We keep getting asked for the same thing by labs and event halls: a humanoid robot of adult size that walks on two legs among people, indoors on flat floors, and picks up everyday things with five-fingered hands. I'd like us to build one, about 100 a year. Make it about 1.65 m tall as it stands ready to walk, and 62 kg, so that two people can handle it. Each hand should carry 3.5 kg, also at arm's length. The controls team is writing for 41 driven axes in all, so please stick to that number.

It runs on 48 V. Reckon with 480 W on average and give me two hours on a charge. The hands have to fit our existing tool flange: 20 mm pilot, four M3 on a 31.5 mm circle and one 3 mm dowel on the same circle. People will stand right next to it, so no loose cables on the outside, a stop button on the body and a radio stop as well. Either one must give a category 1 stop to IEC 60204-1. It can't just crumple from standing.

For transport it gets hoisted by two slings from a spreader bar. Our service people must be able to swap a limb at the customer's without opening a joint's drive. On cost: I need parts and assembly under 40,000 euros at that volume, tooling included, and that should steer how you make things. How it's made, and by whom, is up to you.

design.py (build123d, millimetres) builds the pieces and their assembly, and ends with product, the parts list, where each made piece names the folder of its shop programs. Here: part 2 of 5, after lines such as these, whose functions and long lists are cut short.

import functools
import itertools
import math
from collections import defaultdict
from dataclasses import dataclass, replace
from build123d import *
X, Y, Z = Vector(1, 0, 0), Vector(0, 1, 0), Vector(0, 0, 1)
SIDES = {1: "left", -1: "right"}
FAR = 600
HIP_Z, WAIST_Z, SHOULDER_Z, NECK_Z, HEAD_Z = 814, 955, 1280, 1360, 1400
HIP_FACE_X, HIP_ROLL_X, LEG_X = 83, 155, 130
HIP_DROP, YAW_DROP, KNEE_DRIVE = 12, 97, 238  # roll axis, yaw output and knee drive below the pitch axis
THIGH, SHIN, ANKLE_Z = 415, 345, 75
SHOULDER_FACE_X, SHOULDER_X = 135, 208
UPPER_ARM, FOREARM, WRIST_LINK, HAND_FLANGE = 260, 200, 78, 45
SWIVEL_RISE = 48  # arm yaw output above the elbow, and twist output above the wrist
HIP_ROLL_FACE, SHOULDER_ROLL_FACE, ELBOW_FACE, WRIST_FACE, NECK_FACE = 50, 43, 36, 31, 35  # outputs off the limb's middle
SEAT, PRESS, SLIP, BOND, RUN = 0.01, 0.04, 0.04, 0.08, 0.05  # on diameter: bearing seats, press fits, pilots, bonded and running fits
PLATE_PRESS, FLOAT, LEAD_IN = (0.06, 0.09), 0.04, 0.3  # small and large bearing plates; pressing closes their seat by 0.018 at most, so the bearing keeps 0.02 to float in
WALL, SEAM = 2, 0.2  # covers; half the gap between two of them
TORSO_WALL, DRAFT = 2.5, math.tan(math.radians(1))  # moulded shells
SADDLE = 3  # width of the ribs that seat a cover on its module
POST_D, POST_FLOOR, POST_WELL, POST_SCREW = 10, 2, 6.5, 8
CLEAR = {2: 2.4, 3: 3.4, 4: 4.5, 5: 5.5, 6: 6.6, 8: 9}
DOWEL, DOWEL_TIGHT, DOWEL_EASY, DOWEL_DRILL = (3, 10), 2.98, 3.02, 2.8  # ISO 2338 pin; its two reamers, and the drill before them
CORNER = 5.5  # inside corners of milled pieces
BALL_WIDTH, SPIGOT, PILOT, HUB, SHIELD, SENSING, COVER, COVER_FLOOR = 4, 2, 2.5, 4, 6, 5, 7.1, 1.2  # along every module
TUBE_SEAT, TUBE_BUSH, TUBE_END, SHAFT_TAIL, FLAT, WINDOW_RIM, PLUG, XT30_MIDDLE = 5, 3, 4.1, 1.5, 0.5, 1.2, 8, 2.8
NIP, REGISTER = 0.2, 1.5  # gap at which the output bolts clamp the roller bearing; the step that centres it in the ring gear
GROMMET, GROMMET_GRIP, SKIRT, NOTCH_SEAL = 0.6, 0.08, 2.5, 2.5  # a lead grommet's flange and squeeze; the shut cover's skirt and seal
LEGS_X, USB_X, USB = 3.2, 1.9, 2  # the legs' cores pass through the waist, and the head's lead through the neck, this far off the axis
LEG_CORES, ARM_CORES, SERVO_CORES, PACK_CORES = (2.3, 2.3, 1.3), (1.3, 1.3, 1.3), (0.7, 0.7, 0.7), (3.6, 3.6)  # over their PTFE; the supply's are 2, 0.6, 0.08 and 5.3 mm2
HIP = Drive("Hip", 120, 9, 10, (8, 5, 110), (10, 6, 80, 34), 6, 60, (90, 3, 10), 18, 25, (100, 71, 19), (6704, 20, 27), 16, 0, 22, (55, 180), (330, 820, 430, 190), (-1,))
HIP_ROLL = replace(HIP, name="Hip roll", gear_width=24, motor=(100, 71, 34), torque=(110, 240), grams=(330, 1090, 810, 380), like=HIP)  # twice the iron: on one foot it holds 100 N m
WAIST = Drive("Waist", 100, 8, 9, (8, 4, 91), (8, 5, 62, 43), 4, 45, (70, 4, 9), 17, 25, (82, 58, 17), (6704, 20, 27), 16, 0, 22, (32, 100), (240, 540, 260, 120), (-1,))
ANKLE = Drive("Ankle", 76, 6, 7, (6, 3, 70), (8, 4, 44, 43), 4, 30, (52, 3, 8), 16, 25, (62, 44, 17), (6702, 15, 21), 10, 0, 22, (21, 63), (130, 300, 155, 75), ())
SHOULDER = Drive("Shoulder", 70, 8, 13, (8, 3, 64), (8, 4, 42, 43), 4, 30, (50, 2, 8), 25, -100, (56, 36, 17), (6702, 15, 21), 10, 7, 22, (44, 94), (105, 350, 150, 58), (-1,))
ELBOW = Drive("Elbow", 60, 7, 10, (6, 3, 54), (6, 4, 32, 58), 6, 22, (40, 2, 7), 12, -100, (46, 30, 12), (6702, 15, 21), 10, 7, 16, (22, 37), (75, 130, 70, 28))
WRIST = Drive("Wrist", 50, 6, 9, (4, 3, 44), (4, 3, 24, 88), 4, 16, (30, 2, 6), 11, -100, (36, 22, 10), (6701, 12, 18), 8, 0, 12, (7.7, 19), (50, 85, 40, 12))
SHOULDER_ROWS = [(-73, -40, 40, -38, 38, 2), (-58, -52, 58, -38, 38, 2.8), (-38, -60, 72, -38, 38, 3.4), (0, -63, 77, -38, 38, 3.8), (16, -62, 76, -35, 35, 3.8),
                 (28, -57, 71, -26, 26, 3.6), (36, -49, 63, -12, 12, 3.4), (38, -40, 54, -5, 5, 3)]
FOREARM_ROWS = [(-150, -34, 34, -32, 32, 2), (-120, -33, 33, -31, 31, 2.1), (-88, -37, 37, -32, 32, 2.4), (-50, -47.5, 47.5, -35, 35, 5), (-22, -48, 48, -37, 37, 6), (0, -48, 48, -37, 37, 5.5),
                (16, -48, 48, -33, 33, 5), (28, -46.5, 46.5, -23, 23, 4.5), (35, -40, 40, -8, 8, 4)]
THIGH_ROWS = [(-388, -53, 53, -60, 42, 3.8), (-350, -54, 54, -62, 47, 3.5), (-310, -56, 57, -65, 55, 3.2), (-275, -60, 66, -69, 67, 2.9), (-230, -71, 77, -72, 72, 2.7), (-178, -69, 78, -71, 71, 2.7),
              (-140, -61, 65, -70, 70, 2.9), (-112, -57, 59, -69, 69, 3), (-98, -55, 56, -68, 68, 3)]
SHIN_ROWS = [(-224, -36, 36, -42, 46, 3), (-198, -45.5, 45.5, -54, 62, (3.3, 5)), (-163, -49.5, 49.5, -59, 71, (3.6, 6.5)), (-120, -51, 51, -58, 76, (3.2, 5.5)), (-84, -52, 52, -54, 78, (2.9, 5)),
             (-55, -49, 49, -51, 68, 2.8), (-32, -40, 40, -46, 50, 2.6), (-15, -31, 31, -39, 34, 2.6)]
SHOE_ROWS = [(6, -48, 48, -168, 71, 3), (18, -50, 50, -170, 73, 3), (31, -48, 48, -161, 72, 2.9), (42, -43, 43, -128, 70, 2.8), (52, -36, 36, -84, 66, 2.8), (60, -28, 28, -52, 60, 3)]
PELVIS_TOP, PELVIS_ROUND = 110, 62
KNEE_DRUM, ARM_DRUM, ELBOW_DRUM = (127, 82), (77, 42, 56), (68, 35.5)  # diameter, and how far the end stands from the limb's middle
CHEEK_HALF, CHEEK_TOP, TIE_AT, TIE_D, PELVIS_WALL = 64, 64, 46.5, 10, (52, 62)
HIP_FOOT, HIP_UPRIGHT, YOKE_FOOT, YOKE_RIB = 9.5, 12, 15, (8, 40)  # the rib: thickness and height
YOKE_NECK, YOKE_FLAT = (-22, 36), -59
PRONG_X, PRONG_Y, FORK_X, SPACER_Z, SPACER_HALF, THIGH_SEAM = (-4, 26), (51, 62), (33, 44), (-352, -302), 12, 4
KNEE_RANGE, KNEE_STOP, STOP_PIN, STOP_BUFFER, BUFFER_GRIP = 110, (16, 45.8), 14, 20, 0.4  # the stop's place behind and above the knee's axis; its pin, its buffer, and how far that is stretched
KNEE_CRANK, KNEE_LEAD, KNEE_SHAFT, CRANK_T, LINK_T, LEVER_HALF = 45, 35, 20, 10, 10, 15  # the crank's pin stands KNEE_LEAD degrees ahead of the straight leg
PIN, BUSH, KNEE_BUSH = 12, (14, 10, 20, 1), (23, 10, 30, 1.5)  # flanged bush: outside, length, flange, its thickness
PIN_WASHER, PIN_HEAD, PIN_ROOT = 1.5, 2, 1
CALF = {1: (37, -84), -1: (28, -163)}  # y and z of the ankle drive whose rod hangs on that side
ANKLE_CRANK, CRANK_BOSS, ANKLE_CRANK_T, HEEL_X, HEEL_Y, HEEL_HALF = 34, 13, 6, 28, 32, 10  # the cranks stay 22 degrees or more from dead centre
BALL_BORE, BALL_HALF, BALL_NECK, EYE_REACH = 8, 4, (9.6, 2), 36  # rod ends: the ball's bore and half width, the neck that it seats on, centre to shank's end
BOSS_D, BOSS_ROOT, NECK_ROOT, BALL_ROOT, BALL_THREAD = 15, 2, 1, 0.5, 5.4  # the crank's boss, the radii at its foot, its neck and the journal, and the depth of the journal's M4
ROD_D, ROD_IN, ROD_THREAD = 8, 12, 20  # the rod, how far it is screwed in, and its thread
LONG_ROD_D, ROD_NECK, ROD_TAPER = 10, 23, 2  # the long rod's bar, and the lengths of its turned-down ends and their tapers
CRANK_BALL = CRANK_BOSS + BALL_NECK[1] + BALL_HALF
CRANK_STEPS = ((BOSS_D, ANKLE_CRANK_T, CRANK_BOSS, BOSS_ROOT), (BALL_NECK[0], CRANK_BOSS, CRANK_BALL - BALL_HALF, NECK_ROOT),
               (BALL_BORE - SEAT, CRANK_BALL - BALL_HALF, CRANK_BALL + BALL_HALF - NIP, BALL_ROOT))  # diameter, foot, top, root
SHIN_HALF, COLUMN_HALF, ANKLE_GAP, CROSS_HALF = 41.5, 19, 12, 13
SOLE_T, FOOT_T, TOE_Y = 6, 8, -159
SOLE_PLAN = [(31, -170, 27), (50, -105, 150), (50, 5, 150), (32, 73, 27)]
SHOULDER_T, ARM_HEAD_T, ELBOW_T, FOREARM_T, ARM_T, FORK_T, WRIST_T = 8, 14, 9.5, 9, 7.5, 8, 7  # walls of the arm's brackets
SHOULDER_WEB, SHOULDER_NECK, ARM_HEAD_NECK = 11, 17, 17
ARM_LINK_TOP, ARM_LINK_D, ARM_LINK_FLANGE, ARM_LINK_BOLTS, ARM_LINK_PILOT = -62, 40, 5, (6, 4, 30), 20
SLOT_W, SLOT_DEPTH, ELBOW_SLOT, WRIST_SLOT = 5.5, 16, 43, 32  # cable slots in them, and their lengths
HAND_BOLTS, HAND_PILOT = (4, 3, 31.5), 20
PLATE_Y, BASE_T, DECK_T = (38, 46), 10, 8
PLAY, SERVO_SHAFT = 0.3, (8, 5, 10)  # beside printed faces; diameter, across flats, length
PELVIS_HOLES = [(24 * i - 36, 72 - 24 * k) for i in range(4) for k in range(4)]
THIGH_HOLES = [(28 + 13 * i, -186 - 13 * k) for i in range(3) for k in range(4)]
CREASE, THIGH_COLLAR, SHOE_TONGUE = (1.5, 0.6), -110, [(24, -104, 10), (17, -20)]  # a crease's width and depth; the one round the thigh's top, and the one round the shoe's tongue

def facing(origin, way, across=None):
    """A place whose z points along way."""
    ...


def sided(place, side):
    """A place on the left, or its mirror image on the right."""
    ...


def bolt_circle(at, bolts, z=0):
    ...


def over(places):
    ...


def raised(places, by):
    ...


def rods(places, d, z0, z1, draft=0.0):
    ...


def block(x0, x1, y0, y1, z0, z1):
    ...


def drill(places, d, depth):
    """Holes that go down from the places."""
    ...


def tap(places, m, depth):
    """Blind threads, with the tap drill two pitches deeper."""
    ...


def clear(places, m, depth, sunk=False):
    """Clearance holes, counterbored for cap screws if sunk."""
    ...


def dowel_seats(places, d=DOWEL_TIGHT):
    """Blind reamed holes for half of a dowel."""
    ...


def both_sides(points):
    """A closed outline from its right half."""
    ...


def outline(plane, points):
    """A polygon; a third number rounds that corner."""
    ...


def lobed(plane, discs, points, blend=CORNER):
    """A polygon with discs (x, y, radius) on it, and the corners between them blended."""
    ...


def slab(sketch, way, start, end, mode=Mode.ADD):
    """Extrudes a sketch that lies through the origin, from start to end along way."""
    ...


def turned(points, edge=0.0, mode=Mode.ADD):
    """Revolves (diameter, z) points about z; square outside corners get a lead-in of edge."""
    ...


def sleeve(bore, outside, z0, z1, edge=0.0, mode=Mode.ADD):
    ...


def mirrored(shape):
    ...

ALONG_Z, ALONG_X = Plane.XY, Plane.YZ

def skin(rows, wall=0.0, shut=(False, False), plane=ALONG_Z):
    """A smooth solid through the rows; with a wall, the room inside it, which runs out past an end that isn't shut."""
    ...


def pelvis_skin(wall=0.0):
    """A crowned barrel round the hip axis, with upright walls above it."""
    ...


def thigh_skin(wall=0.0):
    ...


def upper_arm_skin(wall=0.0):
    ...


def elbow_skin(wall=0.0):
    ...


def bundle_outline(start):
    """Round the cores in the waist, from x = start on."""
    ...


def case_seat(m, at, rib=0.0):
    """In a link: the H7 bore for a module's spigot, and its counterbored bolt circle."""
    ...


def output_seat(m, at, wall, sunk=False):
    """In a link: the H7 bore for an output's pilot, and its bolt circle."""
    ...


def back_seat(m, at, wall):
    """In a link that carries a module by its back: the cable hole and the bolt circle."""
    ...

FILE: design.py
def cable_slot(at, length):
    """Runs from the place along its x."""
    with BuildSketch(Plane(at)) as slot:
        SlotCenterPoint((length / 2, 0), (length, 0), SLOT_W)
    extrude(slot.sketch, -SLOT_DEPTH, mode=Mode.SUBTRACT)


def angle_bracket(at, foot, upright, width, knee=None, web=0.0, gusset=None, flare=None, relief=0.0, rib=None, blend=8):
    """Two round ends at right angles. foot: radius, thickness, y of its centre; it lies on z = 0. upright: radius, thickness, x of its inner face, y and z of its centre.
    width: the y limits of the neck. knee: x and z at which a slanted web leaves the foot and meets the upright. web: its thickness.
    gusset: in place of that, x and z at which the web's inside meets foot and upright. flare: the two z between which the neck widens to the upright's diameter.
    relief: how far the inner radius is sunk into the upright. rib: thickness and height of a doubler on the neck's outside."""
    (ra, ta, ya), (rb, tb, inner, yb, high), (y0, y1) = foot, upright, width
    outer, top = inner + tb, high + rb + 1
    if knee:
        rise, web = knee[1] / (outer - knee[0]), web or max(ta, tb)
        lift = web * math.hypot(1, rise)
        gusset = gusset or (knee[0] + (ta - lift) / rise, lift + (inner - knee[0]) * rise)
        corner = [(knee[0], 0), (outer, knee[1]), (outer, top), (inner, top), (inner, gusset[1], CORNER), (gusset[0], ta, CORNER)]
    elif relief:
        corner = [(outer, 0, 4), (outer, top), (inner, top), (inner, ta + 14), (inner + relief, ta + 11, CORNER), (inner + relief, ta, CORNER)]
    else:
        corner = [(outer, 0, 4), (outer, top), (inner, top), (inner, ta, CORNER)]
    with BuildPart() as part:
        add(block(0 if knee else inner - 6, outer, y0, y1, 0, high))
        slab(lobed(Plane.XY, [(0, ya, ra)], [(0, y0), (FAR, y0), (FAR, y1), *([(0, y1)] if y1 < ya + ra else [(inner - 9, y1, 6), (0, ya + ra - 12)])], blend), Z, 0, ta)
        if flare:
            slab(outline(Plane.YZ, both_sides([(y1, 0), (y1, flare[0], blend), (rb, flare[1], blend), (rb, high + rb, rb - FLAT)])), X, 0, outer)
        else:
            slab(lobed(Plane.YZ, [(yb, high, rb)], [(y0, high), (y0, -FAR), (y1, -FAR), (y1, high)], blend), X, inner, outer)
        slab(outline(Plane.XZ, [(FLAT - ra, ta), (FLAT - ra, 0), *corner]), Y, -FAR, FAR, Mode.INTERSECT)
        if rib:
            slab(outline(Plane.XZ, [(inner, 0), (outer + rib[0], 0, 8), (outer + rib[0], rib[1]), (outer, rib[1], CORNER), (outer, rib[1] + 6), (inner, rib[1] + 6)]), Y, y0, y1)
    add(part.part.moved(at))


# ================================================================ harness
@dataclass(frozen=True)
class Fitting:
    """A bought coupler or clip, which grips the cores. It sits on z = 0, with its barbed peg in a hole or its sides in a cable slot; the cores run along x. Barbs are left out"""

    name: str
    what: str
    size: tuple
    peg: float
    cores: tuple
    through: bool = False

    def holes(self, places):
        drill(places, self.peg, PEG_DEPTH * self.peg + 0.5)

    def fit(self, bench, link, host, place):
        """Pushes it home, and gives the two points at which the cores enter and leave."""
        join(bench.put(link, self.name, place, Plane(place).z_dir, 8), host, "press")
        return [(link.shifted(place), (s * self.size[0] / 2, 0, self.size[2] / 2), X, [y * Y for y in side_by_side(self.cores)]) for s in (-1, 1)]


PEG_DEPTH, BOOT = 1.25, 2  # in diameters; length of a coupler's cord grips
SMALL_COUPLER = (14, 5.4, 4.5)
LIMB_COUPLER = Fitting("Limb coupler", "keyed, latching in-line plug and socket with cord grips, two 30 A poles and three signals, push-mount", (24, 12, 6), 3.4, LEG_CORES)
ARM_COUPLER = Fitting("Arm coupler", "keyed, latching micro in-line plug and socket with cord grips, two 8 A poles and three signals, push-mount", SMALL_COUPLER, 2.4, ARM_CORES)
SLOT_COUPLER = Fitting("Slot coupler", "keyed, latching micro in-line plug and socket with cord grips, two 8 A poles and three signals, for a 5.5 mm slot", (14, SLOT_W + BOND, 4.5), 0, ARM_CORES)
CAMERA_COUPLER = Fitting("Camera coupler", "shielded 4 mm micro in-line plug and socket for USB, in a push-mount holder", SMALL_COUPLER, 2.4, (USB,))
FUSE_HOLDER = Fitting("Fuse holder", "in-line fuse holder with cord grips and a slow 8 A 63 V micro fuse, push-mount", (16, 8, 5), 2.4, ARM_CORES)
CABLE_CLIP = Fitting("Cable clip", "cushioned push-mount cable clamp", (8, 10, 5), 3.4, LEG_CORES, through=True)
FITTINGS = (LIMB_COUPLER, ARM_COUPLER, SLOT_COUPLER, CAMERA_COUPLER, FUSE_HOLDER, CABLE_CLIP)


def make_fitting(f):
    (length, width, high), half, core = f.size, sum(f.cores) / 2, max(f.cores)
    body = length / 2 - BOOT * (not f.through)
    with BuildPart() as part:
        slab(outline(Plane.YZ, both_sides([(width / 2, 0), (width / 2, high, 1)])), X, -body, body)
        if f.through:
            add(block(-body, body, -half, half, (high - core) / 2, (high + core) / 2), mode=Mode.SUBTRACT)
        else:
            slab(outline(Plane.YZ, both_sides([(half + 0.5, high / 2 + s * (core / 2 + 0.5), 0.8) for s in SIDES])), X, -length / 2, length / 2)
        if f.peg:
            sleeve(0, f.peg + BOND, -PEG_DEPTH * f.peg, 1, LEAD_IN)
    return part.part


def make_base_grommet():
    """It holds the cores of waist and legs where they leave the torso."""
    with BuildPart() as part:
        turned([(0, PILOT + 2), (WAIST.pilot + GROMMET_GRIP, PILOT + 2), (WAIST.pilot + GROMMET_GRIP, BASE_T), (WAIST.pilot + 5, BASE_T), (WAIST.pilot + 5, BASE_T + 1.5), (30, BASE_T + 1.5),
                (18, BASE_T - 2), (0, BASE_T - 2)], LEAD_IN)
        slab(bundle_outline(WAIST.crossing[4] - LEG_CORES[0] / 2), Z, 0, BASE_T, Mode.SUBTRACT)
    return part.part


# ================================================================ covers
def half_space(way, at=0.0):
    """All that lies beyond a seam."""
    return Solid.make_box(4 * FAR, 6 * FAR, FAR, Plane(facing(way * (at + SEAM), way) * Pos(-2 * FAR, -3 * FAR)))


def saddles(m, at, *levels, reach=8):
    """Hoops round a module, on which both halves of a cover seat."""
    return [rods([at], m.d + reach, z, z + SADDLE)[0] - rods([at], m.d + PLAY, z, z + SADDLE) for z in levels]


def post_wells(posts, draft=0.0):
    return rods(posts, POST_WELL, POST_FLOOR, 100, draft)


def shell(outer, room, keep=None, posts=(), sink=0.0, draft=0.0):
    """A cover's wall, cut from the skin. Its posts stand on the frame, each with a well for its screw."""
    add(outer)
    add(room.cut(*rods(posts, POST_D, -sink, 100, draft)) if posts else room, mode=Mode.SUBTRACT)
    if keep:
        add(keep, mode=Mode.INTERSECT)
    if posts:
        add(post_wells(posts, draft), mode=Mode.SUBTRACT)
        add(rods(posts, CLEAR[3], -sink - 1, POST_FLOOR + 1), mode=Mode.SUBTRACT)


def crease(rows, band):
    """A shallow line in a cover, where the band crosses its skin."""
    add(band - skin(rows, CREASE[1], (False, True)), mode=Mode.SUBTRACT)


def post_threads(posts):
    tap(posts, 3, POST_SCREW - POST_FLOOR + 1)


def make_insert():
    with BuildPart() as part:
        sleeve(3, 4, -6, 0)
    return part.part


def make_dowel(d, length):
    with BuildPart() as part:
        sleeve(0, d, 0, length, 0.2)
    return part.part


# ================================================================ pelvis; its origin lies on the hip pitch axis
WAIST_SEAT = facing((0, 0, WAIST_Z - HIP_Z), Z)
PELVIS_SEAT = facing((HIP_FACE_X, 0, 0), X, Z)
CHEEK_X, DECK_Z = HIP_FACE_X + HIP.mount, WAIST_Z - HIP_Z + WAIST.mount
WALL_BOLTS = [facing((CHEEK_X + HIP.plate, s * sum(PELVIS_WALL) / 2, z), X) for s in SIDES for z in (43, 57)]
WALL_DOWELS = [facing((CHEEK_X, s * sum(PELVIS_WALL) / 2, 50), X) for s in SIDES]
TIE_BOLTS = [facing((CHEEK_X + HIP.plate, s * TIE_AT, -TIE_AT), X) for s in SIDES]
DECK_BOLTS = [Pos(x, s * sum(PELVIS_WALL) / 2, DECK_Z + WAIST.plate) for s in SIDES for x in (-20, 0, 20)]
PELVIS_POSTS = [facing((x, PELVIS_WALL[1], 95), Y) for x in (-41, 0, 41)]
COLLAR_POSTS = [facing((0, s * PELVIS_WALL[1], 117), s * Y) for s in SIDES]
WAIST_ROWS = [(PELVIS_TOP + 0.4, -65, 65, -72, 72, 3.2), (124, -63, 63, -70, 70, 3.2), (139.5, -65, 65, -71, 71, 3.2)]


def make_pelvis_cheek():
    with BuildPart() as part:
        slab(outline(Plane.YZ, both_sides([(CHEEK_HALF, -CHEEK_HALF, 40), (CHEEK_HALF, CHEEK_TOP, 5)])), X, CHEEK_X, CHEEK_X + HIP.plate)
        case_seat(HIP, PELVIS_SEAT)
        clear(WALL_BOLTS + TIE_BOLTS, 5, HIP.plate, sunk=True)
        drill(over(WALL_DOWELS), DOWEL_EASY, HIP.plate)
    return part.part


def make_pelvis_wall():
    with BuildPart() as part:
        slab(outline(Plane.XZ, both_sides([(CHEEK_X, 36), (CHEEK_X, CHEEK_TOP), (48, 78, 8), (48, 102, 4), (27, 108, 8), (27, DECK_Z)])), Y, *PELVIS_WALL)
        slab(outline(Plane.XZ, both_sides([(32, 52, 8), (32, 84, 8)])), Y, *PELVIS_WALL, Mode.SUBTRACT)
        tap([sided(p, s) for p in raised(WALL_BOLTS[:2], -HIP.plate) for s in SIDES], 5, 10)
        dowel_seats([sided(WALL_DOWELS[0], s) for s in SIDES])
        tap(raised(DECK_BOLTS[:3], -WAIST.plate), 4, 8)
        post_threads(PELVIS_POSTS + COLLAR_POSTS[:1])
    return part.part


def make_pelvis_deck():
    with BuildPart() as part:
        slab(outline(Plane.XY, both_sides([(52, -63, 28), (52, 63, 28)])), Z, DECK_Z, DECK_Z + WAIST.plate)
        case_seat(WAIST, WAIST_SEAT)
        clear(DECK_BOLTS, 4, WAIST.plate, sunk=True)
    return part.part


def make_pelvis_tie():
    with BuildPart() as part:
        sleeve(0, TIE_D, -CHEEK_X, CHEEK_X)
        tap([facing(s * CHEEK_X * Z, s * Z) for s in SIDES], 5, 10)
    return part.part


def make_pelvis_cover():
    """The rear one; the front one is the same, turned round."""
    with BuildPart() as part:
        shell(pelvis_skin(), pelvis_skin(WALL), half_space(Y), PELVIS_POSTS, draft=DRAFT)
        slab(outline(Plane.XY, both_sides([(55.5, -1), (54, 64, 22)])), Z, PELVIS_TOP - 6, PELVIS_TOP + 1, Mode.SUBTRACT)
        drill([facing((x, 90, z), Y) for x, z in PELVIS_HOLES], 5, 24)
    return part.part


def make_waist_collar():
    with BuildPart() as part:
        shell(skin(WAIST_ROWS), skin(WAIST_ROWS, WALL), posts=COLLAR_POSTS)
    return part.part


# ================================================================ left hip; its origin lies on the roll axis
HIP_PITCH_SEAT = facing((HIP_FACE_X - HIP_ROLL_X, 0, HIP_DROP), X, -Y)
HIP_ROLL_SEAT = facing((0, -HIP_ROLL_FACE, 0), -Y, -Z)
HIP_YAW_SEAT = facing((LEG_X - HIP_ROLL_X, 0, HIP_DROP - YAW_DROP), Z)
HIP_CAP_POSTS = [facing((-53, -HIP_ROLL_FACE - HIP_UPRIGHT, z), -Y) for z in (4, 24)]
HIP_COUPLER = facing((-22.5, -HIP_ROLL_FACE - HIP_UPRIGHT, 33), -Y) * Rot(0, 0, -30)  # under the cap
YOKE_CLIP = HIP_YAW_SEAT * facing((-2, WAIST.output_bolts[2] / 2, YOKE_FOOT), Z, -Y)


@functools.cache
def make_left_hip_bracket():
    with BuildPart() as part:
        angle_bracket(HIP_PITCH_SEAT, (HIP.flange / 2, HIP_FOOT, 0), (HIP.flange / 2, HIP_UPRIGHT, HIP_ROLL_FACE, HIP_DROP, HIP_ROLL_X - HIP_FACE_X), (-24, 30), relief=2.5)
        output_seat(HIP, HIP_PITCH_SEAT, HIP_FOOT, sunk=True)
        output_seat(HIP, HIP_ROLL_SEAT, HIP_UPRIGHT, sunk=True)
        drill(HIP_CAP_POSTS, 3, HIP_UPRIGHT)
        LIMB_COUPLER.holes([HIP_COUPLER])
    return part.part


@functools.cache
def make_left_hip_yoke():
    drop = YAW_DROP - HIP_DROP
    with BuildPart() as part:
        angle_bracket(facing((0, 0, -drop), Z, -Y), (WAIST.flange / 2, YOKE_FOOT, LEG_X - HIP_ROLL_X), (HIP.d / 2 + 1.5, HIP.plate, HIP_ROLL_FACE + HIP.mount, 0, drop), YOKE_NECK, rib=YOKE_RIB)
        scoop = [(-FAR, 11.5 - drop), (-33, 11.5 - drop, CORNER), (-33, 20 - drop), (-FAR, 20 - drop)]  # room for the cutter under the ring
        slab(outline(Plane.YZ, scoop), X, -FAR, YOKE_NECK[0], Mode.SUBTRACT)
        add(block(-FAR, YOKE_FLAT, -30, 30, -drop, YOKE_FOOT - drop), mode=Mode.SUBTRACT)  # passes the pelvis as the leg rolls inward
        output_seat(WAIST, HIP_YAW_SEAT, YOKE_FOOT)
        case_seat(HIP_ROLL, HIP_ROLL_SEAT, YOKE_RIB[0])
        CABLE_CLIP.holes([YOKE_CLIP])
    return part.part


def teardrop(wall):
    face = HIP_ROLL_FACE + HIP_UPRIGHT
    with BuildPart() as part:
        with BuildSketch(Plane.XZ) as drop:
            add(outline(Plane.XY, [(-66, 56, 15), (-66, -6, 20), (-6, -52, 44), (44, -34, 38), (44, 40, 44)]))
            if wall:
                offset(amount=-wall)
        slab(drop.sketch, -Y, face - bool(wall), face + 20 - wall)
        fillet(part.edges().group_by(Axis.Y)[0], 14 - wall)
    return part.part


@functools.cache
def make_left_hip_cap():
    with BuildPart() as part:
        shell(teardrop(0), teardrop(WALL), posts=HIP_CAP_POSTS)
    return part.part


def make_right_hip_bracket():
    return mirrored(make_left_hip_bracket())


def make_right_hip_yoke():
    return mirrored(make_left_hip_yoke())


def make_right_hip_cap():
    return mirrored(make_left_hip_cap())


# ================================================================ left thigh; its origin lies on the hip pitch axis. The right frame is the same, turned round
THIGH_YAW_SEAT = facing((0, 0, -YAW_DROP), Z)
KNEE_SEAT = facing((PRONG_X[0] - 1, 0, -KNEE_DRIVE), -X, Z)
PRONG_TOP = WAIST.mount - YAW_DROP
PRONG_BOLTS = [Pos(x, s * sum(PRONG_Y) / 2, PRONG_TOP + WAIST.plate) for s in SIDES for x in (3, 19)]
SPACER_BOLTS = [facing((-FORK_X[1], 0, z), -X) for z in (-311, -327, -343)]
PRONG_DOWELS = [Pos(sum(PRONG_X) / 2, s * sum(PRONG_Y) / 2, PRONG_TOP) for s in SIDES]
SPACER_DOWELS = [facing((PRONG_X[0], s * 8, sum(SPACER_Z) / 2 + s * 21), -X) for s in SIDES]
KNEE_AXIS = facing((0, 0, -THIGH), X)
SHANK = [(22, -THIGH - 24, 21), (36, -330, 60)]
SHANK_SLOPE = math.degrees(math.atan2(SHANK[1][0] - SHANK[0][0], SHANK[1][1] - SHANK[0][1]))
SEAM_SCREW_X = 11
SEAM_SCREWS = {s: [*(facing((SEAM_SCREW_X, s * PRONG_Y[1], -116 - 18 * k), s * Y) for k in range(3)), *(facing((SEAM_SCREW_X, s * SHANK[1][0], z), s * Y) for z in (-304, -319)),
                   Pos(SEAM_SCREW_X, s * SHANK[1][0], SHANK[1][1]) * Rot(s * -SHANK_SLOPE, 0, 0) * facing((0, 0, -18), s * Y)] for s in SIDES}
THIGH_POSTS = {1: [*SEAM_SCREWS[-1], SEAM_SCREWS[1][1], SEAM_SCREWS[1][3]],
               -1: [*(facing((-FORK_X[1], s * 20, -318), -X) for s in SIDES), *(facing((PRONG_X[0], s * sum(PRONG_Y) / 2, -166), -X) for s in SIDES)]}
STOP_HOLES = [facing((0, s * KNEE_STOP[0], KNEE_STOP[1] - THIGH), X) for s in SIDES]  # each leg uses its rear one
THIGH_CLIPS = {s: facing((-23, s * SPACER_HALF, -320), s * Y, -Z) for s in SIDES}  # likewise


def make_thigh_frame():
    with BuildPart() as part:
        plan = [*SHANK, (36, -295, 8), (66, -266, 45), (66, -198, 40), (PRONG_Y[1], -180, 40), (PRONG_Y[1], PRONG_TOP), (PRONG_Y[0], PRONG_TOP), (PRONG_Y[0], -177, CORNER)]
        slab(outline(Plane.YZ, both_sides(plan)), X, PRONG_X[0], FORK_X[1])
        add(block(PRONG_X[1], FAR, -FAR, FAR, -301, 0), mode=Mode.SUBTRACT)
        drill([KNEE_SEAT * Pos(0, 0, HIP.mount)], HIP.d + 1.5, 50)
        add(block(PRONG_X[0] + HIP.plate, FAR, -28, 28, -KNEE_DRIVE, 0), mode=Mode.SUBTRACT)
        add(block(-FAR, FORK_X[0], -FAR, FAR, -FAR, SPACER_Z[0]), mode=Mode.SUBTRACT)
        slab(outline(Plane.YZ, both_sides([(24, -342, 8), (24, -308, 8)])), X, 16, FORK_X[1], Mode.SUBTRACT)
        case_seat(HIP, KNEE_SEAT)
        add(rods([KNEE_AXIS], KNEE_BUSH[0], 0, FORK_X[1]) + rods(STOP_HOLES, PIN, 0, FORK_X[1]), mode=Mode.SUBTRACT)
        tap(raised(PRONG_BOLTS, -WAIST.plate), 5, 11)
        dowel_seats(PRONG_DOWELS + SPACER_DOWELS)
        tap(raised(SPACER_BOLTS, -FORK_X[1] - PRONG_X[0]), 6, 13)
        post_threads(SEAM_SCREWS[1] + SEAM_SCREWS[-1] + THIGH_POSTS[-1][2:])
    return part.part


def make_thigh_cheek():
    with BuildPart() as part:
        slab(outline(Plane.YZ, both_sides([*SHANK, (36, SPACER_Z[1], 12)])), X, -FORK_X[1], -FORK_X[0])
        slab(outline(Plane.YZ, both_sides([(SPACER_HALF, z, 4) for z in SPACER_Z])), X, -FORK_X[0], PRONG_X[0])
        add(rods([KNEE_AXIS], KNEE_BUSH[0], -FORK_X[1], 0) + rods(STOP_HOLES, PIN, -FORK_X[1], 0), mode=Mode.SUBTRACT)
        clear(SPACER_BOLTS, 6, FORK_X[1], sunk=True)
        dowel_seats(over(SPACER_DOWELS), DOWEL_EASY)
        post_threads(THIGH_POSTS[-1][:2])
        CABLE_CLIP.holes(THIGH_CLIPS.values())
    return part.part


def make_thigh_top():
    with BuildPart() as part:
        ears = [(x, s * (PRONG_Y[1] + 0.5), 6) for x, s in ((-5, -1), (PRONG_X[1], -1), (PRONG_X[1], 1), (-5, 1))]
        slab(lobed(Plane.XY, [(0, 0, WAIST.d / 2 + 0.5)], ears), Z, PRONG_TOP, PRONG_TOP + WAIST.plate)
        case_seat(WAIST, THIGH_YAW_SEAT)
        clear(PRONG_BOLTS, 5, WAIST.plate, sunk=True)
        drill(over(PRONG_DOWELS), DOWEL_EASY, WAIST.plate)
    return part.part


@functools.cache
def thigh_shell(side):
    with BuildPart() as part:
        shell(thigh_skin(), thigh_skin(WALL), half_space(side * X, side * THIGH_SEAM), THIGH_POSTS[side])
        slab(outline(Plane.XZ, both_sides([(40, -400), (29, -364, 8)])), Y, -FAR, 0, Mode.SUBTRACT)  # the knee's link comes out here
        slab(outline(Plane.YZ, [(17, -400), (90, -400), (90, -305), (50, -305)]), X, -FAR, FAR, Mode.SUBTRACT)  # room for the calf
        crease(THIGH_ROWS, block(-FAR, FAR, -FAR, FAR, THIGH_COLLAR, THIGH_COLLAR + CREASE[0]))
        if side > 0:
            drill([facing((x, -90, z), -Y) for x, z in THIGH_HOLES], 3.5, 60)
    return part.part


def make_left_outer_thigh_shell():
    return thigh_shell(1)


def make_left_inner_thigh_shell():
    return thigh_shell(-1)


def make_right_outer_thigh_shell():
    return mirrored(thigh_shell(1))


def make_right_inner_thigh_shell():
    return mirrored(thigh_shell(-1))


# ================================================================ knee
JOURNAL, KNEE_HUB = LINK_T + BUSH[3] + 0.3, FORK_X[0] - KNEE_BUSH[3] - 0.1


def make_knee_crank():
    """Its pin is of one piece with it: the link's 7 kN at peak torque bend the root with 255 MPa."""
    pin = Pos(KNEE_CRANK, 0, CRANK_T)
    with BuildPart() as part:
        slab(lobed(Plane.XY, [(0, 0, HIP.flange / 2)], [(0, -32), (KNEE_CRANK + 13, -10, 10), (KNEE_CRANK + 13, 10, 10), (0, 32)], 6), Z, 0, CRANK_T)
        output_seat(HIP, Pos(), CRANK_T, sunk=True)
        add(rods([pin], PIN - RUN, 0, JOURNAL))
        fillet(part.edges().filter_by(GeomType.CIRCLE).filter_by_position(Axis.Z, CRANK_T - 0.1, CRANK_T + 0.1).sort_by_distance(pin.position)[0], PIN_ROOT)
        tap(raised([pin], JOURNAL), 4, 8)
    return part.part


def make_knee_link():
    eyes = [(0, 0, 13), (THIGH - KNEE_DRIVE, 0, 13)]
    with BuildPart() as part:
        slab(lobed(Plane.XY, eyes, [(0, -7), (eyes[1][0], -7), (eyes[1][0], 7), (0, 7)], 20), Z, 0, LINK_T)
        drill([Pos(x, y, LINK_T) for x, y, _ in eyes], BUSH[0], LINK_T)
    return part.part


def make_knee_shaft():
    """It is pressed into the shin up to its collar."""
    end, journal, seat = FORK_X[1] + 0.2, KNEE_SHAFT - RUN, KNEE_SHAFT + PRESS
    with BuildPart() as part:
        turned([(0, end), (journal, end), (journal, KNEE_HUB), (KNEE_SHAFT + 7, KNEE_HUB), (KNEE_SHAFT + 7, KNEE_HUB - PIN_HEAD), (seat, KNEE_HUB - PIN_HEAD), (seat, 1 - KNEE_HUB), (journal, -KNEE_HUB),
                (journal, -end), (0, -end)], 0.5)
        tap([facing(s * end * Z, s * Z) for s in SIDES], 6, 11)
    return part.part


def make_knee_stop_pin():
    """It is shut in between the thigh's two cheeks. The shin's back meets it 48 mm from the axis: the knee's peak torque bends it with 200 MPa."""
    shoulder, end = FORK_X[0] - 0.1, FORK_X[1] - 1
    with BuildPart() as part:
        turned([(0, end), (PIN + PRESS, end), (PIN + PRESS, FORK_X[0]), (STOP_PIN, FORK_X[0]), (STOP_PIN, -shoulder), (PIN - SLIP, -shoulder), (PIN - SLIP, -end), (0, -end)], LEAD_IN)
    return part.part


def make_knee_buffer():
    with BuildPart() as part:
        sleeve(STOP_PIN - BUFFER_GRIP, STOP_BUFFER, -LEVER_HALF, LEVER_HALF, 0.5)
    return part.part


def make_knee_cap():
    with BuildPart() as part:
        turned([(CLEAR[6], 0), (40, 0), (40, 2), (33, 6), (14, 6), (14, 3), (CLEAR[6], 3)], LEAD_IN)
    return part.part


def flanged_bush(bore, outside, length, flange, thick):
    with BuildPart() as part:
        turned([(bore, PIN_ROOT - thick), (bore + 2 * PIN_ROOT, -thick), (flange, -thick), (flange, 0), (outside + PRESS, 0), (outside + PRESS, length), (bore, length)], 0.2)
    return part.part


def make_knee_bush():
    return flanged_bush(KNEE_SHAFT, *KNEE_BUSH)


def make_flanged_bush():
    return flanged_bush(PIN, *BUSH)


def make_lever_pin():
    under = -2 * LEVER_HALF
    with BuildPart() as part:
        turned([(0, under - PIN_HEAD), (BUSH[0] + 3, under - PIN_HEAD), (BUSH[0] + 3, under), (BUSH[0] + PRESS, under), (BUSH[0] + PRESS, 0), (PIN - RUN, 0), (PIN - RUN, JOURNAL), (0, JOURNAL)], LEAD_IN)
        tap([Pos(0, 0, JOURNAL)], 4, 8)
    return part.part


def make_pin_washer():
    with BuildPart() as part:
        sleeve(CLEAR[4], 18, 0, PIN_WASHER)
    return part.part


# ================================================================ shin; its origin lies on the knee axis
CALF_SEATS = {s: facing((0, y, z), Y, Z) for s, (y, z) in CALF.items()}
KNEE_PIN = Vector(0, -KNEE_CRANK * math.sin(math.radians(KNEE_LEAD)), KNEE_CRANK * math.cos(math.radians(KNEE_LEAD)))
SHIN_POSTS = {-1: [facing((s * x, y, z), s * X) for s in SIDES for x, y, z in ((SHIN_HALF, -6, -123), (COLUMN_HALF, -4, -217))], 1: [facing((s * SHIN_HALF, 15, -123), s * X) for s in SIDES]}
SHIN_CLIPS = {s: facing((-s * LEVER_HALF, 8, -22), -s * X, -Z) * Rot(0, 0, s * 35) for s in SIDES}  # each leg uses its inner one


def make_shin_frame():
    upper, lower = CALF[1][0] - 1, CALF[-1][0] - 1
    with BuildPart() as part:
        slab(outline(Plane.YZ, [(-13, -SHIN - 13, 12.5), (13, -SHIN - 13, 12.5), (13, -240, 30), (lower, -208, 10), (lower, -125, CORNER), (upper, -122), (upper, -44, 4), (19, -25, 8), (22, 10, 20),
                                (-29, 58, 12), (-44, 34, 12), (-16, -4, 15), (-16, -210, 30), (-13, -240, 30)]), X, -SHIN_HALF, SHIN_HALF)
        slab(outline(Plane.XZ, both_sides([(ANKLE_GAP, 47 - SHIN, CORNER), (ANKLE_GAP, -FAR), (COLUMN_HALF, -FAR), (COLUMN_HALF, -207, 8), (SHIN_HALF, -184, 30), (SHIN_HALF, -60, 25),
                                           (LEVER_HALF, -32, 8), (LEVER_HALF, FAR)])), Y, -FAR, FAR, Mode.INTERSECT)
        add(rods([facing((0, 0, 0), X)], 30, -KNEE_HUB, KNEE_HUB - PIN_HEAD))
        for seat in CALF_SEATS.values():
            drill([seat * Pos(0, 0, ANKLE.mount)], ANKLE.d + 1, 70)
            case_seat(ANKLE, seat)
        add(block(-18, 18, -FAR, lower - ANKLE.plate, CALF[-1][1], CALF[1][1]), mode=Mode.SUBTRACT)
        slab(outline(Plane.XZ, both_sides([(13, -288, 6), (13, -248, 6)])), Y, -6, 20, Mode.SUBTRACT)
        drill([facing(KNEE_HUB * X, X)], KNEE_SHAFT, 2 * KNEE_HUB)
        drill([facing(KNEE_PIN + LEVER_HALF * X, X)], BUSH[0], 2 * LEVER_HALF)
        drill([facing((COLUMN_HALF, 0, -SHIN), X)], PIN, 2 * COLUMN_HALF)
        post_threads(SHIN_POSTS[1] + SHIN_POSTS[-1])
        CABLE_CLIP.holes(SHIN_CLIPS.values())
    return part.part


def shin_shell(side):
    with BuildPart() as part:
        shell(skin(SHIN_ROWS), skin(SHIN_ROWS, WALL), half_space(side * Y, side * 5), SHIN_POSTS[side])
        slab(outline(Plane.YZ, [(-30, 0), (-22, -21, 20), (90, -99), (90, 0)]), X, -FAR, FAR, Mode.SUBTRACT)  # room for the thigh
        if side > 0:
            slab(outline(Plane.YZ, [(0, -230), (0, -212), (90, -180), (90, -230)]), X, -FAR, FAR, Mode.SUBTRACT)  # the rods come out here
    return part.part


def make_shin_shell():
    return shin_shell(-1)


def make_calf_shell():
    return shin_shell(1)


def make_ankle_crank():
    """Its journal is solid at the root, rounded there and hardened. At peak torque the rod pushes with 1.9 kN with the crank level, and 5 kN at the range's corner: 150 and 400 MPa."""
    stud = Pos(ANKLE_CRANK, 0)
    with BuildPart() as part:
        slab(lobed(Plane.XY, [(0, 0, 27.5)], [(0, -24), (ANKLE_CRANK + 10, -7, 10), (ANKLE_CRANK + 10, 7, 10), (0, 24)]), Z, 0, ANKLE_CRANK_T)
        for d, foot, top, root in CRANK_STEPS:
            add(rods([stud], d, foot, top))
            fillet([e for e in part.edges().filter_by(GeomType.CIRCLE) if (e.arc_center - stud.position - foot * Z).length < 0.01 and abs(2 * e.radius - d) < 0.01], root)
        output_seat(ANKLE, Pos(), ANKLE_CRANK_T, sunk=True)
        tap(raised([stud], top), 4, BALL_THREAD)
    return part.part


def make_ball_washer():
    with BuildPart() as part:
        sleeve(CLEAR[4], BALL_NECK[0], 0, PIN_WASHER)
    return part.part

def crank_ball(side, angle=0.0):
    y, z = CALF[side]
    return Vector(0, y + CRANK_BALL, z) + (side * ANKLE_CRANK * X).rotate(Axis.Y, angle)


def rod_span(side):
    """Ball to ball, with the cranks level in the middle of the ankle's range."""
    return round((crank_ball(side) - Vector(side * HEEL_X, HEEL_Y, -SHIN - 3)).length)


def rod_ends(side):
    return EYE_REACH - ROD_IN, rod_span(side) - EYE_REACH + ROD_IN


def make_long_ankle_rod():
    """Thicker between its threads, against buckling."""
    start, end = rod_ends(1)
    shoulder = ROD_NECK + ROD_TAPER
    with BuildPart() as part:
        turned([(0, start), (ROD_D, start), (ROD_D, start + ROD_NECK), (LONG_ROD_D, start + shoulder), (LONG_ROD_D, end - shoulder), (ROD_D, end - ROD_NECK), (ROD_D, end), (0, end)], 0.5)
    return part.part


def make_short_ankle_rod():
    with BuildPart() as part:
        sleeve(0, ROD_D, *rod_ends(-1), 0.5)
    return part.part


def make_rod_end():
    """Its shank points along z, and its eye along x."""
    with BuildPart() as part:
        add(rods([facing((0, 0, 0), X)], 23, -3, 3))
        turned([(0, 10), (5.5, 10), (12, 18), (12, EYE_REACH), (0, EYE_REACH)])
        Sphere(6.52, rotation=(0, 90, 0), mode=Mode.SUBTRACT)
        drill([Pos(0, 0, EYE_REACH)], ROD_D, ROD_IN + 4)
    return part.part


def make_rod_ball():
    with BuildPart() as part:
        Sphere(6.5)
        Cylinder(7, 2 * BALL_HALF, mode=Mode.INTERSECT)
        Hole(BALL_BORE / 2)
        chamfer(part.edges().filter_by(GeomType.CIRCLE).group_by(SortBy.RADIUS)[0], BALL_ROOT)
    return part.part


def make_lock_nut():
    with BuildPart() as part:
        with BuildSketch():
            RegularPolygon(6.5, 6, major_radius=False, rotation=30)
            Circle(ROD_D / 2, mode=Mode.SUBTRACT)
        extrude(amount=4)
    return part.part


# ================================================================ foot; its origin is the ankle's centre
FOOT_TOP, UPRIGHT_Y, UPRIGHT_HALF, ANKLE_PIN_END = SOLE_T + FOOT_T - ANKLE_Z, CROSS_HALF + BUSH[3] + 0.1, 20, COLUMN_HALF + 0.1
FOOT_BOLTS = [facing((s * 9, y, FOOT_TOP - FOOT_T), -Z) for y in (-20, 27) for s in SIDES]
FOOT_DOWELS = [facing((math.copysign(16.5, p.position.X), p.position.Y, FOOT_TOP), -Z) for p in FOOT_BOLTS]
SHOE_BOLTS = [facing((x, y, FOOT_TOP - FOOT_T), -Z) for x, y in ((0, -120), (-30, -50), (30, -50), (0, 52))]


def make_ankle_cross():
    end, flat = UPRIGHT_Y + BUSH[1] - 0.6, ANKLE_GAP - BUSH[3] - 0.1
    with BuildPart() as part:
        turned([(d, s * z) for s in SIDES for d, z in [(0, end), (PIN - RUN, end), (PIN - RUN, CROSS_HALF), (29, CROSS_HALF)][::s]], 0.5)
        add(block(-flat, flat, -FAR, FAR, -FAR, FAR), mode=Mode.INTERSECT)
        drill([facing(flat * X, X)], BUSH[0], 2 * flat)
    return part.part


def make_ankle_pin():
    with BuildPart() as part:
        turned([(0, COLUMN_HALF + PIN_HEAD), (PIN + 5, COLUMN_HALF + PIN_HEAD), (PIN + 5, COLUMN_HALF), (PIN + PRESS, COLUMN_HALF), (PIN + PRESS, ANKLE_GAP + 0.5), (PIN - SLIP, ANKLE_GAP),
                (PIN - SLIP, -ANKLE_PIN_END), (0, -ANKLE_PIN_END)], 0.5)
        tap([facing(-ANKLE_PIN_END * Z, -Z)], 4, 8)
    return part.part


def make_front_upright():
    with BuildPart() as part:
        slab(outline(Plane.XZ, both_sides([(UPRIGHT_HALF, FOOT_TOP), (UPRIGHT_HALF, FOOT_TOP + 12, 10), (10.5, -25, 20), (10.5, 10.5, 10)])), -Y, UPRIGHT_Y, UPRIGHT_Y + 12)
        tap(raised(FOOT_BOLTS[:2], -FOOT_T), 5, 11)
        dowel_seats(FOOT_DOWELS[:2])
        drill([facing(-UPRIGHT_Y * Y, Y)], BUSH[0], 12)
    return part.part


def make_heel_upright():
    with BuildPart() as part:
        slab(outline(Plane.YZ, [(UPRIGHT_Y, FOOT_TOP), (HEEL_Y + 9.5, FOOT_TOP), (HEEL_Y + 9.5, 9.5, 9.5), (UPRIGHT_Y, 9.5, 1)]), X, -UPRIGHT_HALF, UPRIGHT_HALF)
        slab(outline(Plane.XZ, both_sides([(UPRIGHT_HALF, -FAR), (UPRIGHT_HALF, FOOT_TOP + 15), (HEEL_HALF, FOOT_TOP + 15), (HEEL_HALF, FAR)])), Y, 0, FAR, Mode.INTERSECT)
        drill([facing(UPRIGHT_Y * Y, -Y)], BUSH[0], BUSH[1] + 0.5)
        drill([facing((HEEL_HALF, HEEL_Y, 0), X)], PIN, 2 * HEEL_HALF)
        tap(raised(FOOT_BOLTS[2:], -FOOT_T), 5, 11)
        dowel_seats(FOOT_DOWELS[2:])
    return part.part


def make_heel_sleeve():
    """It is pressed through the heel upright up to its shoulder, and backs the axle as far as the two balls."""
    end = HEEL_X - BALL_HALF
    neck = end - BALL_NECK[1]
    with BuildPart() as part:
        turned([(BALL_BORE, -end), (BALL_NECK[0], -end), (BALL_NECK[0], 1 - end), (PIN - 0.3, -neck), (PIN - 0.3, -HEEL_HALF - 1), (PIN + PRESS, -HEEL_HALF), (PIN + PRESS, HEEL_HALF), (PIN + 1, HEEL_HALF), (PIN + 1, neck - 1),
                (BALL_NECK[0], end - 1), (BALL_NECK[0], end), (BALL_BORE, end)])
    return part.part


def make_heel_axle():
    """It is hardened, and solid where it leaves the sleeve; a rod's 5 kN at the range's corner bend it there with 400 MPa."""
    under = HEEL_X + BALL_HALF
    with BuildPart() as part:
        turned([(0, under + PIN_HEAD), (BALL_NECK[0], under + PIN_HEAD), (BALL_NECK[0], under), (BALL_BORE - SEAT, under), (BALL_BORE - SEAT, NIP - under), (0, NIP - under)], LEAD_IN)
        tap([facing((NIP - under) * Z, -Z)], 4, BALL_THREAD)
    return part.part


def make_foot_plate():
    with BuildPart() as part:
        slab(outline(Plane.XY, both_sides([(27, TOE_Y + 2, 16), (42, -103, 150), (42, 3, 150), (25, 63, 21)])), Z, FOOT_TOP - FOOT_T, FOOT_TOP)
        slab(outline(Plane.XY, both_sides([(28, -108, 8), (28, -60, 8)])), Z, FOOT_TOP - 5, FOOT_TOP, Mode.SUBTRACT)
        clear(FOOT_BOLTS, 5, FOOT_T, sunk=True)
        drill(over(FOOT_DOWELS), DOWEL_EASY, FOOT_T)
        clear(SHOE_BOLTS, 3, FOOT_T, sunk=True)
    return part.part


def make_sole():
    with BuildPart() as part:
        slab(outline(Plane.XY, both_sides(SOLE_PLAN)), Z, 0, SOLE_T)
        drill([Pos(p.position.X, p.position.Y, SOLE_T) for p in FOOT_BOLTS + SHOE_BOLTS], 10, SOLE_T)  # the foot's screws come out through these
    return part.part


def make_shoe():
    """Stands on the sole; its z = 0 is the floor."""
    bosses = [Pos(p.position.X, p.position.Y, SOLE_T + FOOT_T) for p in SHOE_BOLTS]
    with BuildPart() as part:
        shell(skin(SHOE_ROWS), skin(SHOE_ROWS, WALL, (False, True)).cut(*rods(bosses, 9, 0, 60)))
        slab(outline(Plane.XY, both_sides([(23, -32, 6), (23, 42, 3)])), Z, 45, 70, Mode.SUBTRACT)
        add(block(-FAR, FAR, -FAR, TOE_Y + SEAM, -1, FAR), mode=Mode.SUBTRACT)
        with BuildSketch(Plane.XY.offset(SHOE_ROWS[2][0])) as tongue:
            add(outline(Plane.XY, both_sides(SHOE_TONGUE)))
            offset(amount=-CREASE[0], mode=Mode.SUBTRACT)
        crease(SHOE_ROWS, extrude(tongue.sketch, SHOE_ROWS[-1][0], mode=Mode.PRIVATE))
        drill(over(bosses), 4, 8)
    return part.part


def make_toe_cap():
    with BuildPart() as part:
        slab(outline(Plane.XZ, both_sides([(30, SOLE_T), (30, 33, 18)])), Y, TOE_Y - 14, TOE_Y)
        slab(outline(Plane.XY, both_sides([(22, TOE_Y - 12, 22), (34, TOE_Y + 2)])), Z, 0, 40, Mode.INTERSECT)
        slab(outline(Plane.YZ, [(TOE_Y - 13, 0), (TOE_Y + 2, 0), (TOE_Y + 2, 36), (TOE_Y - 13, 25, 12)]), X, -40, 40, Mode.INTERSECT)
    return part.part


# ================================================================ shoulder and upper arm; their origin lies where pitch and roll cross
SHOULDER_PITCH_SEAT = facing((SHOULDER_FACE_X - SHOULDER_X, 0, 0), X, -Y)
SHOULDER_ROLL_SEAT = facing((0, -SHOULDER_ROLL_FACE, 0), -Y, -Z)
ARM_YAW_SEAT = facing((0, 0, SWIVEL_RISE - UPPER_ARM), -Z)
SHOULDER_POSTS = {-1: [facing((-36, -SHOULDER_ROLL_FACE - SHOULDER_T, 0), -Y)], 1: [facing((SHOULDER_FACE_X - SHOULDER_X + 4.5, SHOULDER.flange / 2 - FLAT, 0), Y)]}
ARM_POSTS = {side: [Rot(0, 0, turn) * facing((0, ARM_LINK_D / 2, z), Y) for turn, z in places] for side, places in {-1: ((110, -105), (-110, -105)), 1: ((0, -88), (0, -122))}.items()}
SHOULDER_COUPLERS = {s: facing((-53, -36, s * SHOULDER_NECK), s * Z) * Rot(0, 0, -40 * s) for s in SIDES}  # each arm uses its upper one
ARM_FUSE = facing((0, ARM_LINK_BOLTS[2] / 2, ARM_LINK_TOP + ARM_HEAD_T), Z, -Y)


def make_shoulder_bracket():
    with BuildPart() as part:
        angle_bracket(SHOULDER_PITCH_SEAT, (SHOULDER.flange / 2, SHOULDER_T, 0), (SHOULDER.flange / 2, SHOULDER_T, SHOULDER_ROLL_FACE, 0, SHOULDER_X - SHOULDER_FACE_X), (-SHOULDER_NECK, SHOULDER_NECK), knee=(31, 27), web=SHOULDER_WEB)
        output_seat(SHOULDER, SHOULDER_PITCH_SEAT, SHOULDER_T)
        output_seat(SHOULDER, SHOULDER_ROLL_SEAT, SHOULDER_T, sunk=True)
        drill(SHOULDER_POSTS[-1], 3, SHOULDER_T)
        post_threads(SHOULDER_POSTS[1])
        LIMB_COUPLER.holes(SHOULDER_COUPLERS.values())
    return part.part


@functools.cache
def shoulder_cap(side):
    rib = rods([SHOULDER_PITCH_SEAT], 2 * SHOULDER.d, 2, SHOULDER_T)[0] - rods([SHOULDER_PITCH_SEAT], SHOULDER.flange + PLAY, 0, FAR) - block(-FAR, 0, -FAR, 0, -22, 22)  # seats on the bracket's foot
    with BuildPart() as part:
        shell(skin(SHOULDER_ROWS, plane=ALONG_X), skin(SHOULDER_ROWS, WALL, (False, True), ALONG_X) - rib, half_space(side * Y), SHOULDER_POSTS[side])
        slab(outline(Plane.XZ, [(-24, 50), (-24, 33), (-41, 14, 18), (-41, 0, 18), (-70, -50), (60, -50), (60, 50)]), Y, -ARM_DRUM[1] - 1, ARM_DRUM[2] + 1, Mode.SUBTRACT)
    return part.part


def make_left_front_shoulder_cap():
    return shoulder_cap(-1)


def make_left_rear_shoulder_cap():
    return shoulder_cap(1)


def make_right_front_shoulder_cap():
    return mirrored(shoulder_cap(-1))


def make_right_rear_shoulder_cap():
    return mirrored(shoulder_cap(1))


def make_arm_head():
    with BuildPart() as part:
        angle_bracket(facing((0, 0, ARM_LINK_TOP), Z, -Y), (ARM_LINK_D / 2, ARM_HEAD_T, 0), (SHOULDER.d / 2 + 1, SHOULDER.plate, SHOULDER_ROLL_FACE + SHOULDER.mount, 0, -ARM_LINK_TOP), (-ARM_HEAD_NECK, ARM_HEAD_NECK), knee=(24.6, 18), web=SHOULDER_WEB)
        case_seat(SHOULDER, SHOULDER_ROLL_SEAT)
        drill([Pos(0, 0, ARM_LINK_TOP + ARM_HEAD_T)], ARM_LINK_PILOT, ARM_HEAD_T)
        clear(bolt_circle(Rot(0, 0, 90), ARM_LINK_BOLTS, ARM_LINK_TOP + ARM_HEAD_T), 4, ARM_HEAD_T)
        FUSE_HOLDER.holes([ARM_FUSE])
    return part.part


def make_arm_link():
    top, end, bore = ARM_LINK_TOP, SWIVEL_RISE - UPPER_ARM - ELBOW.back, ARM_LINK_D - 9
    with BuildPart() as part:
        turned([(17, top + PILOT), (ARM_LINK_PILOT - SLIP, top + PILOT), (ARM_LINK_PILOT - SLIP, top), (ARM_LINK_D, top), (ARM_LINK_D, end + ARM_LINK_FLANGE), (ELBOW.d, end + ARM_LINK_FLANGE),
                (ELBOW.d, end), (bore, end), (bore, top - 18), (17, top - 18)], LEAD_IN)
        tap(bolt_circle(Rot(0, 0, 90), ARM_LINK_BOLTS, top), 4, 8.5)
        clear(bolt_circle(ARM_YAW_SEAT, ELBOW.cover_bolts, ELBOW.back), 3, ARM_LINK_FLANGE)
        drill(raised(ARM_POSTS[1] + ARM_POSTS[-1], 1), 3, 8)
    return part.part


def upper_arm_shell(side):
    with BuildPart() as part:
        shell(upper_arm_skin(), upper_arm_skin(WALL), half_space(side * Y), ARM_POSTS[side], sink=1)
        add(rods([Pos()], ARM_LINK_D, -135, -70), mode=Mode.SUBTRACT)
        if side < 0:
            drill([SHOULDER_ROLL_SEAT], SHOULDER.flange + 2, 8)
    return part.part


def make_front_arm_shell():
    return upper_arm_shell(-1)


def make_rear_arm_shell():
    return upper_arm_shell(1)


# ================================================================ elbow and forearm; their origin lies on the elbow axis
SWIVEL_SEAT = facing((0, 0, SWIVEL_RISE), -Z)
ELBOW_SEAT = facing((ELBOW_FACE, 0, 0), X, -Z)
TWIST_SEAT = facing((0, 0, SWIVEL_RISE - FOREARM), -Z)
ELBOW_NECK, FOREARM_NECK, FORK_NECK, WRIST_NECK = 17, 12, 16, 10  # half the width of the brackets' necks
ELBOW_POSTS = {s: [facing((25, s * ELBOW_NECK, 40), s * Y)] for s in SIDES}
FOREARM_POSTS = {s: [facing((x, s * y, z), s * Y) for x, y, z in ((28, FOREARM_NECK, -74), (ELBOW_FACE + 3.5, ELBOW.flange / 2, -27))[:1 + (s > 0)]] for s in SIDES}
ELBOW_SADDLE, SADDLE_ROOT = (20, 25), 3.2  # its face and its lower edge; its radius to the foot, clear of the screws' heads
ELBOW_COUPLER, FOREARM_COUPLER = facing((-17, 0, SWIVEL_RISE - ELBOW_T), -Z, -X), facing((ELBOW_FACE + 3, 0, -20), X, -Z)


def make_elbow_bracket():
    """A saddle fills the corner, and backs the ring right down to the module."""
    ring = ELBOW_FACE + ELBOW.mount
    with BuildPart() as part:
        angle_bracket(SWIVEL_SEAT, (ELBOW.flange / 2, ELBOW_T, 0), (ELBOW.d / 2 + 1, ELBOW.plate, ring, 0, SWIVEL_RISE), (-ELBOW_NECK, ELBOW_NECK), knee=(25, 12), gusset=(20, 15.5))
        under = SWIVEL_RISE - ELBOW_T
        slab(outline(Plane.XZ, [(ring, under + SADDLE_ROOT), (0, under), (ELBOW_SADDLE[0], under, SADDLE_ROOT), ELBOW_SADDLE, (ring, ELBOW_SADDLE[1])]), Y, -ELBOW_NECK, ELBOW_NECK)
        drill([ELBOW_SEAT * Pos(0, 0, ELBOW.mount)], ELBOW.d + 1, ring)
        output_seat(ELBOW, SWIVEL_SEAT, ELBOW_T)
        case_seat(ELBOW, ELBOW_SEAT)
        post_threads(ELBOW_POSTS[1] + ELBOW_POSTS[-1])
        ARM_COUPLER.holes([ELBOW_COUPLER])
    return part.part


def elbow_shell(side):
    with BuildPart() as part:
        shell(elbow_skin(), elbow_skin(1.5).cut(*saddles(ELBOW, ELBOW_SEAT, -52, -26, reach=6)), half_space(side * Y), ELBOW_POSTS[side])
        drill([ELBOW_SEAT], ELBOW.flange + 2, 8)
        drill([ELBOW_SEAT * Pos(0, 0, ELBOW.rim)], ELBOW.d + 1, 12)
    return part.part


def make_front_elbow_shell():
    return elbow_shell(-1)


def make_rear_elbow_shell():
    return elbow_shell(1)


def make_forearm_bracket():
    """It is as wide as the elbow's flange, and deepens into a wedge once it is past the elbow's drum."""
    drop = FOREARM - SWIVEL_RISE + WRIST.back
    with BuildPart() as part:
        angle_bracket(Pos(0, 0, -drop), (WRIST.d / 2 + 1, ARM_T, 0), (ELBOW.flange / 2, FOREARM_T, ELBOW_FACE, 0, drop), (-FOREARM_NECK, FOREARM_NECK), knee=(28, 49), gusset=(10, 47), flare=(26, 55))
        output_seat(ELBOW, ELBOW_SEAT, FOREARM_T, sunk=True)
        back_seat(WRIST, TWIST_SEAT, ARM_T)
        cable_slot(ELBOW_SEAT * Pos(0, 0, FOREARM_T), ELBOW_SLOT)
        post_threads(FOREARM_POSTS[1] + FOREARM_POSTS[-1])
    return part.part


def forearm_shell(side):
    gap = ELBOW_DRUM[1] + 1
    with BuildPart() as part:
        shell(skin(FOREARM_ROWS), skin(FOREARM_ROWS, WALL, (False, True)).cut(*saddles(WRIST, TWIST_SEAT, -48, -16, reach=30)), half_space(side * Y), FOREARM_POSTS[side])
        notch = [(12, -96, 14), (gap, -54, 60), (gap, 60)] if side < 0 else [(gap, -30, 10), (gap, 60)]  # the upper arm folds into the front one
        slab(outline(Plane.XZ, both_sides(notch)), Y, -FAR, FAR, Mode.SUBTRACT)
    return part.part


def make_front_forearm_shell():
    return forearm_shell(-1)


def make_rear_forearm_shell():
    return forearm_shell(1)


# ================================================================ wrist; its origin lies on the pitch axis, the hand bracket's on the swing axis
WRIST_SEAT = facing((WRIST_FACE, 0, 0), X, Z)
SWING_SEAT = facing((0, WRIST_FACE, 0), Y, -Z)
WRIST_RING = (WRIST_FACE + WRIST.mount, WRIST_FACE + WRIST.mount + WRIST.plate)
HAND_DOWEL = Pos(0, -HAND_BOLTS[2] / 2)
FORK_POSTS = {s: [facing((24, s * FORK_NECK, 41), s * Y)] for s in SIDES}
FORK_COUPLER, WRIST_COUPLER, HAND_COUPLER = facing((WRIST_FACE + 2.5, 0, 17), X, -Z), facing((-1, -12, -WRIST_LINK / 2), -Y), facing((0, 16, WRIST_T - HAND_FLANGE), Z, -Y)
WRIST_POSTS = {s: [facing((-12, s * 6, -WRIST_LINK / 2), -X)] for s in SIDES}
